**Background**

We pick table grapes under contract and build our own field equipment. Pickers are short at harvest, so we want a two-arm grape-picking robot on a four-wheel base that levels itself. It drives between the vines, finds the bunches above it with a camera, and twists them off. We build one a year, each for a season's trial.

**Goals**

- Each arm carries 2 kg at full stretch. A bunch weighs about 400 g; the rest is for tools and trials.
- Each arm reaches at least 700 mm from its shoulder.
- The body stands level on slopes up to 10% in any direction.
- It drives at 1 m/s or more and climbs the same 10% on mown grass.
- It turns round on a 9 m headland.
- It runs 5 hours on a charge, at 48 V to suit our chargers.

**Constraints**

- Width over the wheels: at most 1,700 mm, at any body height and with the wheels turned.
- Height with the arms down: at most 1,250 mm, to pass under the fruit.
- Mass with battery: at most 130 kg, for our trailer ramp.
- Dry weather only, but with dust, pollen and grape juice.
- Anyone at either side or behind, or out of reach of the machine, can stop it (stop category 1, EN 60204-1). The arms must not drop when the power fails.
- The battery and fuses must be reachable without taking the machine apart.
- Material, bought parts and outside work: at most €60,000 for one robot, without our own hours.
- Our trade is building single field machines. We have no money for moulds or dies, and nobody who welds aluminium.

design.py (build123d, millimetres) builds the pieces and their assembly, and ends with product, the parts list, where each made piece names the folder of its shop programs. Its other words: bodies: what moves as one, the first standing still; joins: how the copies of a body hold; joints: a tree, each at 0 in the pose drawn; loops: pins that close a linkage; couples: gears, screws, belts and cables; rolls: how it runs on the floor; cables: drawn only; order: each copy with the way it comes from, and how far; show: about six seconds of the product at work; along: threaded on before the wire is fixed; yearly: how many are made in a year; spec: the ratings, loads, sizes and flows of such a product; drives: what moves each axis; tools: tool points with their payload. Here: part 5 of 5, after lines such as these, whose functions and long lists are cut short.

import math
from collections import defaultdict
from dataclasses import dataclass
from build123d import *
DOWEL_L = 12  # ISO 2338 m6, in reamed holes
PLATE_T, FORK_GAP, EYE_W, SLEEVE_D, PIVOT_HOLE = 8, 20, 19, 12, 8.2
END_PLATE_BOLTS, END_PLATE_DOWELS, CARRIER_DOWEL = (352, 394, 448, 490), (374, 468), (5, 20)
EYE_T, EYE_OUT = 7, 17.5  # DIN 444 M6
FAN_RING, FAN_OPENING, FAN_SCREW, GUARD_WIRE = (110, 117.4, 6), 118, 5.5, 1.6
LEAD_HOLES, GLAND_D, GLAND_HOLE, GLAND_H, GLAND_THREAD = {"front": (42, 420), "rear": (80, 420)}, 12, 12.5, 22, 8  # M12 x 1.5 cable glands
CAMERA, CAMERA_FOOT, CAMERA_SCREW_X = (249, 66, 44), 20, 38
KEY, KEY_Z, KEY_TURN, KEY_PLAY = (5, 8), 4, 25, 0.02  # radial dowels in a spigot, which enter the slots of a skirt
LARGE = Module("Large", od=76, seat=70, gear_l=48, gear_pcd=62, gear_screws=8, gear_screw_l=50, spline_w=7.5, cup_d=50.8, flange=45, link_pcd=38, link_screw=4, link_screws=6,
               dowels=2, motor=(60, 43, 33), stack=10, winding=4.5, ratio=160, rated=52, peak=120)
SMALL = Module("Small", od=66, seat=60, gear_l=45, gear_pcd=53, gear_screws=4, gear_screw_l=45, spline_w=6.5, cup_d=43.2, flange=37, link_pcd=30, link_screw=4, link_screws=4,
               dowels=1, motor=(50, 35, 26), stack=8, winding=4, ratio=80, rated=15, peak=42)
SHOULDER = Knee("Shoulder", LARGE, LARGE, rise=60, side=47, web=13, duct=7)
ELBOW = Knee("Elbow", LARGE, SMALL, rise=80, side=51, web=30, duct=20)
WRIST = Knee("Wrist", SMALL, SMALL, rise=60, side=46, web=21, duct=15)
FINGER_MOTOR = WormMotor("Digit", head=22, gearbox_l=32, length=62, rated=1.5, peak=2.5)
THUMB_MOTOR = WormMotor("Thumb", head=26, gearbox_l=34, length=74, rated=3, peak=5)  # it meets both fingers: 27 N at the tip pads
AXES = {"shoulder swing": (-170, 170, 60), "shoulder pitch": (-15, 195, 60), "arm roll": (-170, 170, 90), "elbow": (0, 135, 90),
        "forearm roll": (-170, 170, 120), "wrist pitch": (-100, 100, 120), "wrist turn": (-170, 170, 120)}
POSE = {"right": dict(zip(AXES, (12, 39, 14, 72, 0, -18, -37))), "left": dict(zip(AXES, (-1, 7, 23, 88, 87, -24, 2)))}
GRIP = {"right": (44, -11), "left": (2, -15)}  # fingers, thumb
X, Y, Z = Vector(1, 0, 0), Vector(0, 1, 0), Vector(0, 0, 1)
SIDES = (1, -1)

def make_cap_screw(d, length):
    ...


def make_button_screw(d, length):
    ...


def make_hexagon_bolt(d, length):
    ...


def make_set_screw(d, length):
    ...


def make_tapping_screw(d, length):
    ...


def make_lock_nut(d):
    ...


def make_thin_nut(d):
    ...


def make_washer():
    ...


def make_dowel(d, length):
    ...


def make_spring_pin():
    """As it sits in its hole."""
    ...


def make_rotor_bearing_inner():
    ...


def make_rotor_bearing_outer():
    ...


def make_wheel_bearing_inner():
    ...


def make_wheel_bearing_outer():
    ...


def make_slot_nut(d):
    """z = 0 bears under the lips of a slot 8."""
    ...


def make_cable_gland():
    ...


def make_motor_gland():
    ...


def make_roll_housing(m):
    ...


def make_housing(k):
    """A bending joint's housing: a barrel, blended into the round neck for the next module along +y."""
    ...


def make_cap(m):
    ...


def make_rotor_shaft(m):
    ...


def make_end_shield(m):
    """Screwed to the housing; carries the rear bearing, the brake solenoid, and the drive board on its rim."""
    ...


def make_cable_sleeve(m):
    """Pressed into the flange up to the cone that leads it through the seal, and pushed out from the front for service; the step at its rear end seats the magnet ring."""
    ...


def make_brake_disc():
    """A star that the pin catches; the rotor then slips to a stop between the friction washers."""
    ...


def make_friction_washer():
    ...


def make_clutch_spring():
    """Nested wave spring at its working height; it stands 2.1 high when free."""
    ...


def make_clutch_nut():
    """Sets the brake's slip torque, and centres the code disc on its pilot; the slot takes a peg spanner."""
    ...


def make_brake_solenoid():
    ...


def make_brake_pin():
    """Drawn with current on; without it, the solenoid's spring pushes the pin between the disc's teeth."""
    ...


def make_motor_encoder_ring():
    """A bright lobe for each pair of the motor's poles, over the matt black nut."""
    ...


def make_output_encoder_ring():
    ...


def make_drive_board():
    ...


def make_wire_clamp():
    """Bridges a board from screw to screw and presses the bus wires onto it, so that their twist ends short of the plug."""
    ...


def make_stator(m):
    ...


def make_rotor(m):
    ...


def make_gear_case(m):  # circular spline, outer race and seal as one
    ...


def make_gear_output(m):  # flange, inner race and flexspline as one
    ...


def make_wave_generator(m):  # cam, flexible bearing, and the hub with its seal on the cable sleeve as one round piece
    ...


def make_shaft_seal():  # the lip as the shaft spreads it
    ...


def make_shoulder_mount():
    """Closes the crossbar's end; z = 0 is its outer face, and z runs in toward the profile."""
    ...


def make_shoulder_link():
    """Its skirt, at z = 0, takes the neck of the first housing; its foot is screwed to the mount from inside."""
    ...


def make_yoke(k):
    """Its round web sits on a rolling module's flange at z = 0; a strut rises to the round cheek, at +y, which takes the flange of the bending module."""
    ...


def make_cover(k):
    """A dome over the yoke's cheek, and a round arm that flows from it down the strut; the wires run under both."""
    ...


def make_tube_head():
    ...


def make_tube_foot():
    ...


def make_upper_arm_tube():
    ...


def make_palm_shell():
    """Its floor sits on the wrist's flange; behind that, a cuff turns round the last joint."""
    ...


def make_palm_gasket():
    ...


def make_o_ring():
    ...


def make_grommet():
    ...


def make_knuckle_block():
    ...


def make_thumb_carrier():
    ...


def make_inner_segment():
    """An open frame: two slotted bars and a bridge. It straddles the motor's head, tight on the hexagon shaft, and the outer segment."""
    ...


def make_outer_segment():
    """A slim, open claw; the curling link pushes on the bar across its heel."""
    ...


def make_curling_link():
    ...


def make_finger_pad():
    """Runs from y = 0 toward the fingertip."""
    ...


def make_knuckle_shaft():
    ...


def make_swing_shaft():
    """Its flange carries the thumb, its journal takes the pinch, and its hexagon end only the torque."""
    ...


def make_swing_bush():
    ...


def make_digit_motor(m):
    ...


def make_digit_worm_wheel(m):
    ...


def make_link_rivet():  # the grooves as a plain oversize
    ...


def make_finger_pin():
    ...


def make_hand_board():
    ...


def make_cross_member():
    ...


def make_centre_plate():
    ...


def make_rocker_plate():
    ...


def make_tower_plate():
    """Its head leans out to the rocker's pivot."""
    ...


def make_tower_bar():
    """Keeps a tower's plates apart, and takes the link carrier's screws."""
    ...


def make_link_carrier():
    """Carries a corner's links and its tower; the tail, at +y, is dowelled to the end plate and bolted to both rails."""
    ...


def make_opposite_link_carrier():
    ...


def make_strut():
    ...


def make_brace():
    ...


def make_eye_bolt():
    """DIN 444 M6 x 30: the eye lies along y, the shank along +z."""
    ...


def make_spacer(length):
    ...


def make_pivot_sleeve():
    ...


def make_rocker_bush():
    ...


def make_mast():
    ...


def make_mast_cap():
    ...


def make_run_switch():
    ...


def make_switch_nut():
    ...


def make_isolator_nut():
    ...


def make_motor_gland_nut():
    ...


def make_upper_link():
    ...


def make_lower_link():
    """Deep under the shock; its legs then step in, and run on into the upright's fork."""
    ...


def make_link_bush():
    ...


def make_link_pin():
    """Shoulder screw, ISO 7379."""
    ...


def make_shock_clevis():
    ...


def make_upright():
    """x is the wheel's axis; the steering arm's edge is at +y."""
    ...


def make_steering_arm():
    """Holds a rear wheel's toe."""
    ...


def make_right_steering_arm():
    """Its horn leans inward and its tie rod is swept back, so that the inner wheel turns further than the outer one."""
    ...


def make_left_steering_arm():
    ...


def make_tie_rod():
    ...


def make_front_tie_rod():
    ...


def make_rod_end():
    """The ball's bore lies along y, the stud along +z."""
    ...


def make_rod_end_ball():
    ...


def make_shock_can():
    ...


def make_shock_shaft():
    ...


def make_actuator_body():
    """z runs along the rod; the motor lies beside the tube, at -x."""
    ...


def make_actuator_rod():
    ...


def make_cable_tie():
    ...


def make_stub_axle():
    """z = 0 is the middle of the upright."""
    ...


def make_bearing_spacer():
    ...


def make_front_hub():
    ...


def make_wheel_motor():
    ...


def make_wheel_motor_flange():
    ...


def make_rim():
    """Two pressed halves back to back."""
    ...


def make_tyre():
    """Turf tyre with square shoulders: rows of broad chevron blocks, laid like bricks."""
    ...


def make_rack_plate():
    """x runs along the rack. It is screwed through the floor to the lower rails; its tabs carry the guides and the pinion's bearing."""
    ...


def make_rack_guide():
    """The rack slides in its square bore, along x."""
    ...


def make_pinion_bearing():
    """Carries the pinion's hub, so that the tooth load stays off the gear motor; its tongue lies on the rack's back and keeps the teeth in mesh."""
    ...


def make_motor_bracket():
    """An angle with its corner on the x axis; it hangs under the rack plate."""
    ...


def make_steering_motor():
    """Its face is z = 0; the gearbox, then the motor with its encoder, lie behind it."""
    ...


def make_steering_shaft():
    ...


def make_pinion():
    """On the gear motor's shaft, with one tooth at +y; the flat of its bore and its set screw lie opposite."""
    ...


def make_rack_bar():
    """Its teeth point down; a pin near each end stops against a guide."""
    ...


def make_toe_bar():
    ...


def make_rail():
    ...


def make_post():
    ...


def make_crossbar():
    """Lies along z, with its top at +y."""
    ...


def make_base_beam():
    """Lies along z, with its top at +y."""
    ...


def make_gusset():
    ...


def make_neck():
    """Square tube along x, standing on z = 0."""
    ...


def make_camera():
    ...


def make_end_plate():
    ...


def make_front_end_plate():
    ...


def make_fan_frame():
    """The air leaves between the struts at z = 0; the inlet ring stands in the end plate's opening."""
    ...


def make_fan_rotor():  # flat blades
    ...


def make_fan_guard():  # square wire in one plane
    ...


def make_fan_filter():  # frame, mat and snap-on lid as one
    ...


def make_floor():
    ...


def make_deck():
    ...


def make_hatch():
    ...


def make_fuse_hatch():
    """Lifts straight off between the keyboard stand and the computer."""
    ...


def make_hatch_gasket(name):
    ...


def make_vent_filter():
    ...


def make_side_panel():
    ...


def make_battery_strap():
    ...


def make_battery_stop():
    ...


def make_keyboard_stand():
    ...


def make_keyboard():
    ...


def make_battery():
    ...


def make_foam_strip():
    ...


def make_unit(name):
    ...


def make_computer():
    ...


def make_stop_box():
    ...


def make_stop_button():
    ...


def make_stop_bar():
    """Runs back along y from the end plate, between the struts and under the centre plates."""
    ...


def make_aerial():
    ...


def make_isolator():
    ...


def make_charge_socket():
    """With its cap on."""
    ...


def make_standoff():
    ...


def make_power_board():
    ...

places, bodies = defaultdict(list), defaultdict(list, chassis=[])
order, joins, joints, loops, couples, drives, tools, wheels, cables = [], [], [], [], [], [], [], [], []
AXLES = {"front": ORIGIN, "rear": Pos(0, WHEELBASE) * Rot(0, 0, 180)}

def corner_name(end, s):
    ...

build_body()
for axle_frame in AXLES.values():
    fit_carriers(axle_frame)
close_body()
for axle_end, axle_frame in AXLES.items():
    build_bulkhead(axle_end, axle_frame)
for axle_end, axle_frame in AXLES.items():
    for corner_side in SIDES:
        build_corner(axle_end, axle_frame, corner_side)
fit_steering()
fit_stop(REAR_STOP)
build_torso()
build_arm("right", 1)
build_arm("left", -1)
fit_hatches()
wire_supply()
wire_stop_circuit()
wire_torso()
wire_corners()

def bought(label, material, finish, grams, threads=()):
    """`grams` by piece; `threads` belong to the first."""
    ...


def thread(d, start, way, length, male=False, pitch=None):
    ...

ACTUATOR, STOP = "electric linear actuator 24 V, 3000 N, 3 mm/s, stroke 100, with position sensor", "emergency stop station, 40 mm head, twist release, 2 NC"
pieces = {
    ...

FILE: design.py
    **bought("DC-DC converter 48 V to 24 V 360 W", "aluminium", "aluminium", {"Converter 24 V": 480}),
    **bought("DC-DC converter 48 V to 12 V 150 W, fused input", "aluminium", "aluminium", {"Converter 12 V": 280}),
    **bought("five-channel DC motor driver 24 V 5 A, CAN", "aluminium", "black paint", {"Actuator drive": 300}),
    **bought("dual brushless motor driver 48 V 30 A, CAN, with brake outputs", "aluminium", "black paint", {"Wheel drive": 480}),
    **bought("fanless computer 12 V 60 W with CAN", "aluminium", "black paint", {"Computer": 900}),
    **bought("USB keyboard", "ABS", "#2c2c2e plastic", {"Keyboard": 480}),
    **bought("time-of-flight depth camera 12 V 16 W, USB 3", "ABS", "black plastic", {"Camera": 970}, [thread(6, (s * CAMERA_SCREW_X, 0, 0), Z, 11) for s in SIDES]),
    **bought(STOP, "PC", "black plastic", {"Stop box": 70}),
    **bought(STOP, "PC", "#a01822 plastic", {"Stop button": 20}),
    **bought("toggle switch, two poles, M6 bush", "steel", "nickel", {"Run switch": 5}, [thread(6, (0, 0, 5), -Z, 8, True, 0.75)]),
    **bought("panel nut M6 x 0.75", "brass", "nickel", {"Switch nut": 0.4}, [thread(6, (0, 0, 0), Z, 1.6, pitch=0.75)]),
}


def copies(name, part):
    return [Part(part.wrapped.Moved(place.wrapped)) for place in places[name]]


def arm_move(side, *angles):
    return {f"{side} {axis}": angle - POSE[side][axis] for axis, angle in zip(AXES, angles)}


def hand_move(side, fingers, thumb):
    return {f"{side} finger 1": fingers - GRIP[side][0], f"{side} finger 2": fingers - GRIP[side][0], f"{side} thumb": thumb - GRIP[side][1]}


def level_move(mm):
    return {f"{corner_name(end, s)} {slide}": by for end in AXLES for s in SIDES for slide, by in (("level", mm), ("shock", 0))}


if __name__ == "__main__":
    assembly = Compound(children=[
        *copies("End plate", make_end_plate()),  # End plate
        *copies("Front end plate", make_front_end_plate()),  # Front end plate
        *copies("Fan frame", make_fan_frame()),  # Fan frame
        *copies("Fan rotor", make_fan_rotor()),  # Fan rotor
        *copies("Fan guard", make_fan_guard()),  # Fan guard
        *copies("Tapping screw 5.5x22", make_tapping_screw(FAN_SCREW, 22)),  # Tapping screw 5.5x22
        *copies("Fan filter", make_fan_filter()),  # Fan filter
        *copies("Tapping screw 5.5x16", make_tapping_screw(FAN_SCREW, 16)),  # Tapping screw 5.5x16
        *copies("Dowel 5x20", make_dowel(*CARRIER_DOWEL)),  # Dowel 5x20
        *copies("Rail", make_rail()),  # Rail
        *copies("Slot nut M5", make_slot_nut(5)),  # Slot nut M5
        *copies("Slot nut M8", make_slot_nut(8)),  # Slot nut M8
        *copies("Button screw M8x25", make_button_screw(8, 25)),  # Button screw M8x25
        *copies("Cable gland", make_cable_gland()),  # Cable gland
        *copies("Floor", make_floor()),  # Floor
        *copies("Button screw M5x12", make_button_screw(5, 12)),  # Button screw M5x12
        *copies("Gland nut", make_thin_nut(GLAND_D)),  # Gland nut
        *copies("Rack plate", make_rack_plate()),  # Rack plate
        *copies("Rack guide", make_rack_guide()),  # Rack guide

        *copies("Pinion bearing", make_pinion_bearing()),  # Pinion bearing
        *copies("Motor bracket", make_motor_bracket()),  # Motor bracket
        *copies("Steering motor", make_steering_motor()),  # Steering motor
        *copies("Steering shaft", make_steering_shaft()),  # Steering shaft
        *copies("Pinion", make_pinion()),  # Pinion
        *copies("Set screw M4x6", make_set_screw(4, 6)),  # Set screw M4x6
        *copies("Rack bar", make_rack_bar()),  # Rack bar
        *copies("Button screw M8x20", make_button_screw(8, 20)),  # Button screw M8x20
        *copies("Button screw M8x30", make_button_screw(8, 30)),  # Button screw M8x30
        *copies("Toe bar", make_toe_bar()),  # Toe bar
        *copies("Cap screw M8x45", make_cap_screw(8, 45)),  # Cap screw M8x45
        *copies("Contactor", make_unit("Contactor")),  # Contactor
        *copies("Button screw M3x6", make_button_screw(3, 6)),  # Button screw M3x6
        *copies("Main fuse", make_unit("Main fuse")),  # Main fuse
        *copies("Branch fuse", make_unit("Branch fuse")),  # Branch fuse
        *copies("Precharge relay", make_unit("Precharge relay")),  # Precharge relay
        *copies("Brake chopper", make_unit("Brake chopper")),  # Brake chopper
        *copies("Tilt sensor", make_unit("Tilt sensor")),  # Tilt sensor
        *copies("Safety relay", make_unit("Safety relay")),  # Safety relay
        *copies("Converter 24 V", make_unit("Converter 24 V")),  # Converter 24 V
        *copies("Converter 12 V", make_unit("Converter 12 V")),  # Converter 12 V
        *copies("Fuse block", make_unit("Fuse block")),  # Fuse block
        *copies("Actuator drive", make_unit("Actuator drive")),  # Actuator drive
        *copies("Wheel drive", make_unit("Wheel drive")),  # Wheel drive
        *copies("Standoff", make_standoff()),  # Standoff
        *copies("Power board", make_power_board()),  # Power board
        *copies("Cap screw M3x8", make_cap_screw(3, 8)),  # Cap screw M3x8
        *copies("Link carrier", make_link_carrier()),  # Link carrier
        *copies("Opposite link carrier", make_opposite_link_carrier()),  # Opposite link carrier
        *copies("Button screw M6x20", make_button_screw(6, 20)),  # Button screw M6x20
        *copies("Button screw M6x25", make_button_screw(6, 25)),  # Button screw M6x25
        *copies("Side panel", make_side_panel()),  # Side panel
        *copies("Vent filter", make_vent_filter()),  # Vent filter
        *copies("Motor gland", make_motor_gland()),  # Motor gland
        *copies("Motor gland nut", make_motor_gland_nut()),  # Motor gland nut
        *copies("Deck", make_deck()),  # Deck
        *copies("Isolator", make_isolator()),  # Isolator
        *copies("Isolator nut", make_isolator_nut()),  # Isolator nut
        *copies("Charge socket", make_charge_socket()),  # Charge socket
        *copies("Charge socket nut", make_isolator_nut()),  # Charge socket nut
        *copies("Stop box", make_stop_box()),  # Stop box
        *copies("Stop button", make_stop_button()),  # Stop button
        *copies("Stop bar", make_stop_bar()),  # Stop bar
        *copies("Aerial", make_aerial()),  # Aerial
        *copies("Button screw M5x16", make_button_screw(5, 16)),  # Button screw M5x16
        *copies("Foam strip", make_foam_strip()),  # Foam strip
        *copies("Battery", make_battery()),  # Battery
        *copies("Battery strap", make_battery_strap()),  # Battery strap
        *copies("Battery stop", make_battery_stop()),  # Battery stop
        *copies("Lock nut M5", make_lock_nut(5)),  # Lock nut M5
        *copies("Hatch", make_hatch()),  # Hatch
        *copies("Fuse hatch", make_fuse_hatch()),  # Fuse hatch
        *copies("Hatch gasket", make_hatch_gasket("Hatch")),  # Hatch gasket
        *copies("Fuse hatch gasket", make_hatch_gasket("Fuse hatch")),  # Fuse hatch gasket
        *copies("Button screw M3x8", make_button_screw(3, 8)),  # Button screw M3x8
        *copies("Cross member", make_cross_member()),  # Cross member
        *copies("Tower plate", make_tower_plate()),  # Tower plate
        *copies("Tower bar", make_tower_bar()),  # Tower bar
        *copies("Cap screw M6x35", make_cap_screw(6, 35)),  # Cap screw M6x35
        *copies("Lock nut M6", make_lock_nut(6)),  # Lock nut M6
        *copies("Strut", make_strut()),  # Strut
        *copies("Eye bolt", make_eye_bolt()),  # Eye bolt
        *copies("Thin nut M6", make_thin_nut(6)),  # Thin nut M6
        *copies("Brace", make_brace()),  # Brace
        *copies("Cap screw M6x25", make_cap_screw(6, 25)),  # Cap screw M6x25
        *copies("Cap screw M6x45", make_cap_screw(6, 45)),  # Cap screw M6x45
        *copies("Centre plate", make_centre_plate()),  # Centre plate
        *copies("Short spacer", make_spacer(FORK_GAP - EYE_T)),  # Short spacer
        *copies("Long spacer", make_spacer(FORK_GAP)),  # Long spacer
        *copies("Pivot sleeve", make_pivot_sleeve()),  # Pivot sleeve
        *copies("Actuator body", make_actuator_body()),  # Actuator body
        *copies("Actuator rod", make_actuator_rod()),  # Actuator rod
        *copies("Cable tie", make_cable_tie()),  # Cable tie
        *copies("Mast", make_mast()),  # Mast
        *copies("Cap screw M6x50", make_cap_screw(6, 50)),  # Cap screw M6x50
        *copies("Cap screw M8x50", make_cap_screw(8, 50)),  # Cap screw M8x50
        *copies("Lock nut M8", make_lock_nut(8)),  # Lock nut M8
        *copies("Lower link", make_lower_link()),  # Lower link
        *copies("Link bush", make_link_bush()),  # Link bush
        *copies("Rod end", make_rod_end()),  # Rod end
        *copies("Rod end ball", make_rod_end_ball()),  # Rod end ball
        *copies("Thin nut M12", make_thin_nut(12)),  # Thin nut M12
        *copies("Shock clevis", make_shock_clevis()),  # Shock clevis
        *copies("Cap screw M5x25", make_cap_screw(5, 25)),  # Cap screw M5x25
        *copies("Link pin", make_link_pin()),  # Link pin
        *copies("Upper link", make_upper_link()),  # Upper link
        *copies("Upright", make_upright()),  # Upright
        *copies("Steering arm", make_steering_arm()),  # Steering arm
        *copies("Right steering arm", make_right_steering_arm()),  # Right steering arm
        *copies("Left steering arm", make_left_steering_arm()),  # Left steering arm
        *copies("Cap screw M8x25", make_cap_screw(8, 25)),  # Cap screw M8x25
        *copies("Stub axle", make_stub_axle()),  # Stub axle
        *copies("Lock nut M16", make_lock_nut(16)),  # Lock nut M16
        *copies("Front hub", make_front_hub()),  # Front hub
        *copies("Wheel bearing outer", make_wheel_bearing_outer()),  # Wheel bearing outer
        *copies("Wheel bearing inner", make_wheel_bearing_inner()),  # Wheel bearing inner
        *copies("Bearing spacer", make_bearing_spacer()),  # Bearing spacer
        *copies("Cap screw M8x70", make_cap_screw(8, 70)),  # Cap screw M8x70
        *copies("Shock can", make_shock_can()),  # Shock can
        *copies("Shock shaft", make_shock_shaft()),  # Shock shaft
        *copies("Rocker bush", make_rocker_bush()),  # Rocker bush
        *copies("Rocker plate", make_rocker_plate()),  # Rocker plate
        *copies("Tie rod", make_tie_rod()),  # Tie rod
        *copies("Front tie rod", make_front_tie_rod()),  # Front tie rod
        *copies("Cap screw M8x80", make_cap_screw(8, 80)),  # Cap screw M8x80
        *copies("Rim", make_rim()),  # Rim
        *copies("Tyre", make_tyre()),  # Tyre
        *copies("Hexagon bolt M8x16", make_hexagon_bolt(8, 16)),  # Hexagon bolt M8x16
        *copies("Wheel motor", make_wheel_motor()),  # Wheel motor
        *copies("Wheel motor flange", make_wheel_motor_flange()),  # Wheel motor flange
        *copies("Base beam", make_base_beam()),  # Base beam
        *copies("Computer", make_computer()),  # Computer
        *copies("Post", make_post()),  # Post
        *copies("Crossbar", make_crossbar()),  # Crossbar
        *copies("Neck", make_neck()),  # Neck
        *copies("Cap screw M8x100", make_cap_screw(8, 100)),  # Cap screw M8x100
        *copies("Gusset", make_gusset()),  # Gusset
        *copies("Button screw M8x16", make_button_screw(8, 16)),  # Button screw M8x16
        *copies("Camera", make_camera()),  # Camera
        *copies("Hexagon bolt M6x12", make_hexagon_bolt(6, 12)),  # Hexagon bolt M6x12
        *copies("Washer", make_washer()),  # Washer
        *copies("Cap screw M8x55", make_cap_screw(8, 55)),  # Cap screw M8x55
        *copies("Keyboard stand", make_keyboard_stand()),  # Keyboard stand
        *copies("Keyboard", make_keyboard()),  # Keyboard
        *copies("Mast cap", make_mast_cap()),  # Mast cap
        *copies("Run switch", make_run_switch()),  # Run switch
        *copies("Switch nut", make_switch_nut()),  # Switch nut
        *copies("Shoulder mount", make_shoulder_mount()),  # Shoulder mount
        *copies("Shoulder link", make_shoulder_link()),  # Shoulder link
        *copies("Large roll housing", make_roll_housing(LARGE)),  # Large roll housing
        *copies("Spring pin", make_spring_pin()),  # Spring pin
        *copies("Rotor bearing outer", make_rotor_bearing_outer()),  # Rotor bearing outer
        *copies("Rotor bearing inner", make_rotor_bearing_inner()),  # Rotor bearing inner
        *copies("Large stator", make_stator(LARGE)),  # Large stator
        *copies("Large rotor shaft", make_rotor_shaft(LARGE)),  # Large rotor shaft
        *copies("Large rotor", make_rotor(LARGE)),  # Large rotor
        *copies("Large wave generator", make_wave_generator(LARGE)),  # Large wave generator
        *copies("Large gear case", make_gear_case(LARGE)),  # Large gear case
        *copies("Large gear output", make_gear_output(LARGE)),  # Large gear output
        *copies("Large cable sleeve", make_cable_sleeve(LARGE)),  # Large cable sleeve
        *copies("Cap screw M3x50", make_cap_screw(3, 50)),  # Cap screw M3x50
        *copies("Large end shield", make_end_shield(LARGE)),  # Large end shield
        *copies("Brake disc", make_brake_disc()),  # Brake disc
        *copies("Friction washer", make_friction_washer()),  # Friction washer
        *copies("Clutch spring", make_clutch_spring()),  # Clutch spring
        *copies("Clutch nut", make_clutch_nut()),  # Clutch nut
        *copies("Motor encoder ring", make_motor_encoder_ring()),  # Motor encoder ring
        *copies("Output encoder ring", make_output_encoder_ring()),  # Output encoder ring
        *copies("Brake solenoid", make_brake_solenoid()),  # Brake solenoid
        *copies("Brake pin", make_brake_pin()),  # Brake pin
        *copies("Drive board", make_drive_board()),  # Drive board
        *copies("Wire clamp", make_wire_clamp()),  # Wire clamp
        *copies("Shaft seal", make_shaft_seal()),  # Shaft seal
        *copies("Cap screw M2x4", make_cap_screw(2, 4)),  # Cap screw M2x4
        *copies("Cap screw M2x8", make_cap_screw(2, 8)),  # Cap screw M2x8
        *copies("Dowel 3x12", make_dowel(3, DOWEL_L)),  # Dowel 3x12
        *copies("Dowel 4x12", make_dowel(4, DOWEL_L)),  # Dowel 4x12
        *copies("Dowel 5x8", make_dowel(*KEY)),  # Dowel 5x8
        *copies("Button screw M4x8", make_button_screw(4, 8)),  # Button screw M4x8
        *copies("Shoulder yoke", make_yoke(SHOULDER)),  # Shoulder yoke
        *copies("Shoulder housing", make_housing(SHOULDER)),  # Shoulder housing
        *copies("Large cap", make_cap(LARGE)),  # Large cap
        *copies("Shoulder cover", make_cover(SHOULDER)),  # Shoulder cover
        *copies("Tube head", make_tube_head()),  # Tube head
        *copies("Cap screw M4x12", make_cap_screw(4, 12)),  # Cap screw M4x12
        *copies("Upper arm tube", make_upper_arm_tube()),  # Upper arm tube
        *copies("Tube foot", make_tube_foot()),  # Tube foot
        *copies("Elbow yoke", make_yoke(ELBOW)),  # Elbow yoke
        *copies("Elbow housing", make_housing(ELBOW)),  # Elbow housing
        *copies("Elbow cover", make_cover(ELBOW)),  # Elbow cover
        *copies("Small roll housing", make_roll_housing(SMALL)),  # Small roll housing
        *copies("Small stator", make_stator(SMALL)),  # Small stator
        *copies("Small rotor shaft", make_rotor_shaft(SMALL)),  # Small rotor shaft
        *copies("Small rotor", make_rotor(SMALL)),  # Small rotor
        *copies("Small wave generator", make_wave_generator(SMALL)),  # Small wave generator
        *copies("Small gear case", make_gear_case(SMALL)),  # Small gear case
        *copies("Small gear output", make_gear_output(SMALL)),  # Small gear output
        *copies("Small cable sleeve", make_cable_sleeve(SMALL)),  # Small cable sleeve
        *copies("Cap screw M3x45", make_cap_screw(3, 45)),  # Cap screw M3x45
        *copies("Small end shield", make_end_shield(SMALL)),  # Small end shield
        *copies("Wrist yoke", make_yoke(WRIST)),  # Wrist yoke
        *copies("Wrist housing", make_housing(WRIST)),  # Wrist housing
        *copies("Small cap", make_cap(SMALL)),  # Small cap
        *copies("Wrist cover", make_cover(WRIST)),  # Wrist cover
        *copies("Palm shell", make_palm_shell()),  # Palm shell
        *copies("Cap screw M3x10", make_cap_screw(3, 10)),  # Cap screw M3x10
        *copies("Hand board", make_hand_board()),  # Hand board
        *copies("Tapping screw 2.2x9.5", make_tapping_screw(2.2, 9.5)),  # Tapping screw 2.2x9.5
        *copies("Grommet", make_grommet()),  # Grommet
        *copies("Palm gasket", make_palm_gasket()),  # Palm gasket
        *copies("O-ring", make_o_ring()),  # O-ring
        *copies("Swing bush", make_swing_bush()),  # Swing bush
        *copies("Cap screw M3x35", make_cap_screw(3, 35)),  # Cap screw M3x35
        *copies("Knuckle block", make_knuckle_block()),  # Knuckle block
        *copies("Digit motor", make_digit_motor(FINGER_MOTOR)),  # Digit motor
        *copies("Digit worm wheel", make_digit_worm_wheel(FINGER_MOTOR)),  # Digit worm wheel
        *copies("Thumb motor", make_digit_motor(THUMB_MOTOR)),  # Thumb motor
        *copies("Thumb worm wheel", make_digit_worm_wheel(THUMB_MOTOR)),  # Thumb worm wheel
        *copies("Thumb carrier", make_thumb_carrier()),  # Thumb carrier
        *copies("Swing shaft", make_swing_shaft()),  # Swing shaft
        *copies("Inner segment", make_inner_segment()),  # Inner segment
        *copies("Knuckle shaft", make_knuckle_shaft()),  # Knuckle shaft
        *copies("Outer segment", make_outer_segment()),  # Outer segment
        *copies("Finger pin", make_finger_pin()),  # Finger pin
        *copies("Finger pad", make_finger_pad()),  # Finger pad
        *copies("Curling link", make_curling_link()),  # Curling link
        *copies("Link rivet", make_link_rivet()),  # Link rivet
        *copies("Tapping screw 2.9x13", make_tapping_screw(2.9, 13)),  # Tapping screw 2.9x13
        *copies("Cap screw M6x20", make_cap_screw(6, 20)),  # Cap screw M6x20
        *copies("Cap screw M4x10", make_cap_screw(4, 10)),  # Cap screw M4x10
        *copies("Cap screw M6x30", make_cap_screw(6, 30)),  # Cap screw M6x30
        *copies("Button screw M6x30", make_button_screw(6, 30)),  # Button screw M6x30
        *copies("Cap screw M5x35", make_cap_screw(5, 35)),  # Cap screw M5x35
        *copies("Cap screw M5x55", make_cap_screw(5, 55)),  # Cap screw M5x55
    ])

product = {
    "name": "Two-arm grape-picking robot",
    "yearly": 1,
    "pieces": pieces,
    "bodies": bodies,
    "joins": joins,
    "joints": joints,
    "loops": loops,
    "couples": couples,
    "drives": drives,
    "tools": tools,
    "rolls": {"along": [0, -1, 0], "wheels": wheels},
    # Rails
    #   48 V battery   LiFePO4 30 Ah, 54.8 V when full; 60 A fuse, isolator; 10 mm2 leads. The charge socket on the deck joins behind that fuse, through one of 10 A
    #   48 V drives    through two contactors in series to the power board's M5 studs, 60 A; fused there: wheels 30 A, each arm 15 A, brake chopper 15 A, 24 V converter 10 A.
    #                  The precharge relay fills the rail through 22 ohm (2.5 A) before it closes the second contactor; the chopper holds it to 56.5 V while the drives brake
    #   24 V           converter on the drive rail, 15 A, to the actuator drive
    #   12 V           converter behind a 10 A fuse between isolator and contactors, 12 A, so it stays on in a stop; its fuse block feeds computer and camera (10 A),
    #                  safety relay (3 A), tilt sensor and each fan (1 A)
    #   in the arms    each drive board and hand board steps down to 12 V and 5 V, and takes 3.3 V from that
    # Loads and inputs
    #   2 wheel motors, their encoders and brakes   wheel drive, 30 A a channel (7.3 A, 17 A at the peak); one 11 mm hybrid cable each, with 2.5 mm2 phases
    #   4 levelling actuators and the steering motor (2.2 A, held to 4.4 A)   actuator drive, 5 A a channel; 4 and 5 mm cables with the cores of their position sensors and encoder
    #   tilt sensor   12 V and CAN; the computer levels the body by it
    #   14 arm motors, 14 pin brakes, 28 encoders   the drive board in each joint: three-phase bridge (5.5 A, 13 A at the peak, read to 27 A either way, tripped at 20 A),
    #       brake switch, three reflex sensors for the motor and a magnetic one for the output; a 4.5 mm cable to each shoulder, then two flat cables, with three cores each of 48 V and 0 V and
    #       the CAN pair, from board to board through the hollow shafts and under the yoke covers, on keyed, latched plugs behind a clamp. An arm with every joint at
    #       rated torque and speed takes 12 A; the computer keeps it under 15 A
    #   8 digit motors with encoders   four bridges on each hand board; the controller sets their current limit, up to 0.8 A (the thumb's 1.6 A), and reads each motor's current
    #   3 stop buttons, the run switch on the mast, the radio stop with its aerial on the deck   two channels of the safety relay: the drives ramp down on its CAN message, and 1 s later it drops
    #       both contactors and all brakes close (stop category 1). If power fails at speed, each arm brake slips at 0.43 N m: 69 N m at a large joint, 34 at a small one
    #   2 fans   12 V, 0.3 A each; in at the front, out through the side panels, both through filter mats
    #   camera   12 V and USB 3 from the computer; the computer's CAN meets the drives and both arms on the power board
    "cables": cables,
    "order": order,
    "show": [
        {"move": {"roll": 300}, "seconds": 1.2},
        {"move": level_move(-4), "seconds": 1.4},
        {"move": {**hand_move("right", -4, -20), **hand_move("left", -15, -20)}, "seconds": 0.6},
        {"move": {**arm_move("right", 22, 66, 22, 58, 12, 0, -25), **arm_move("left", 14, 37, 12, 74, 70, -8, 14)}, "seconds": 1},
        {"move": {**hand_move("right", 11, 11), **hand_move("left", 11, 11)}, "seconds": 0.5},
        {"move": {**arm_move("right", 22, 54, 22, 68, 12, 0, 5), **arm_move("left", 14, 25, 12, 84, 70, -8, 44)}, "seconds": 0.7},
        {"move": {"steering": 25}, "seconds": 0.6},
    ],
    "spec": {"grams": 103000, "volts": 48, "run_hours": 5},
}
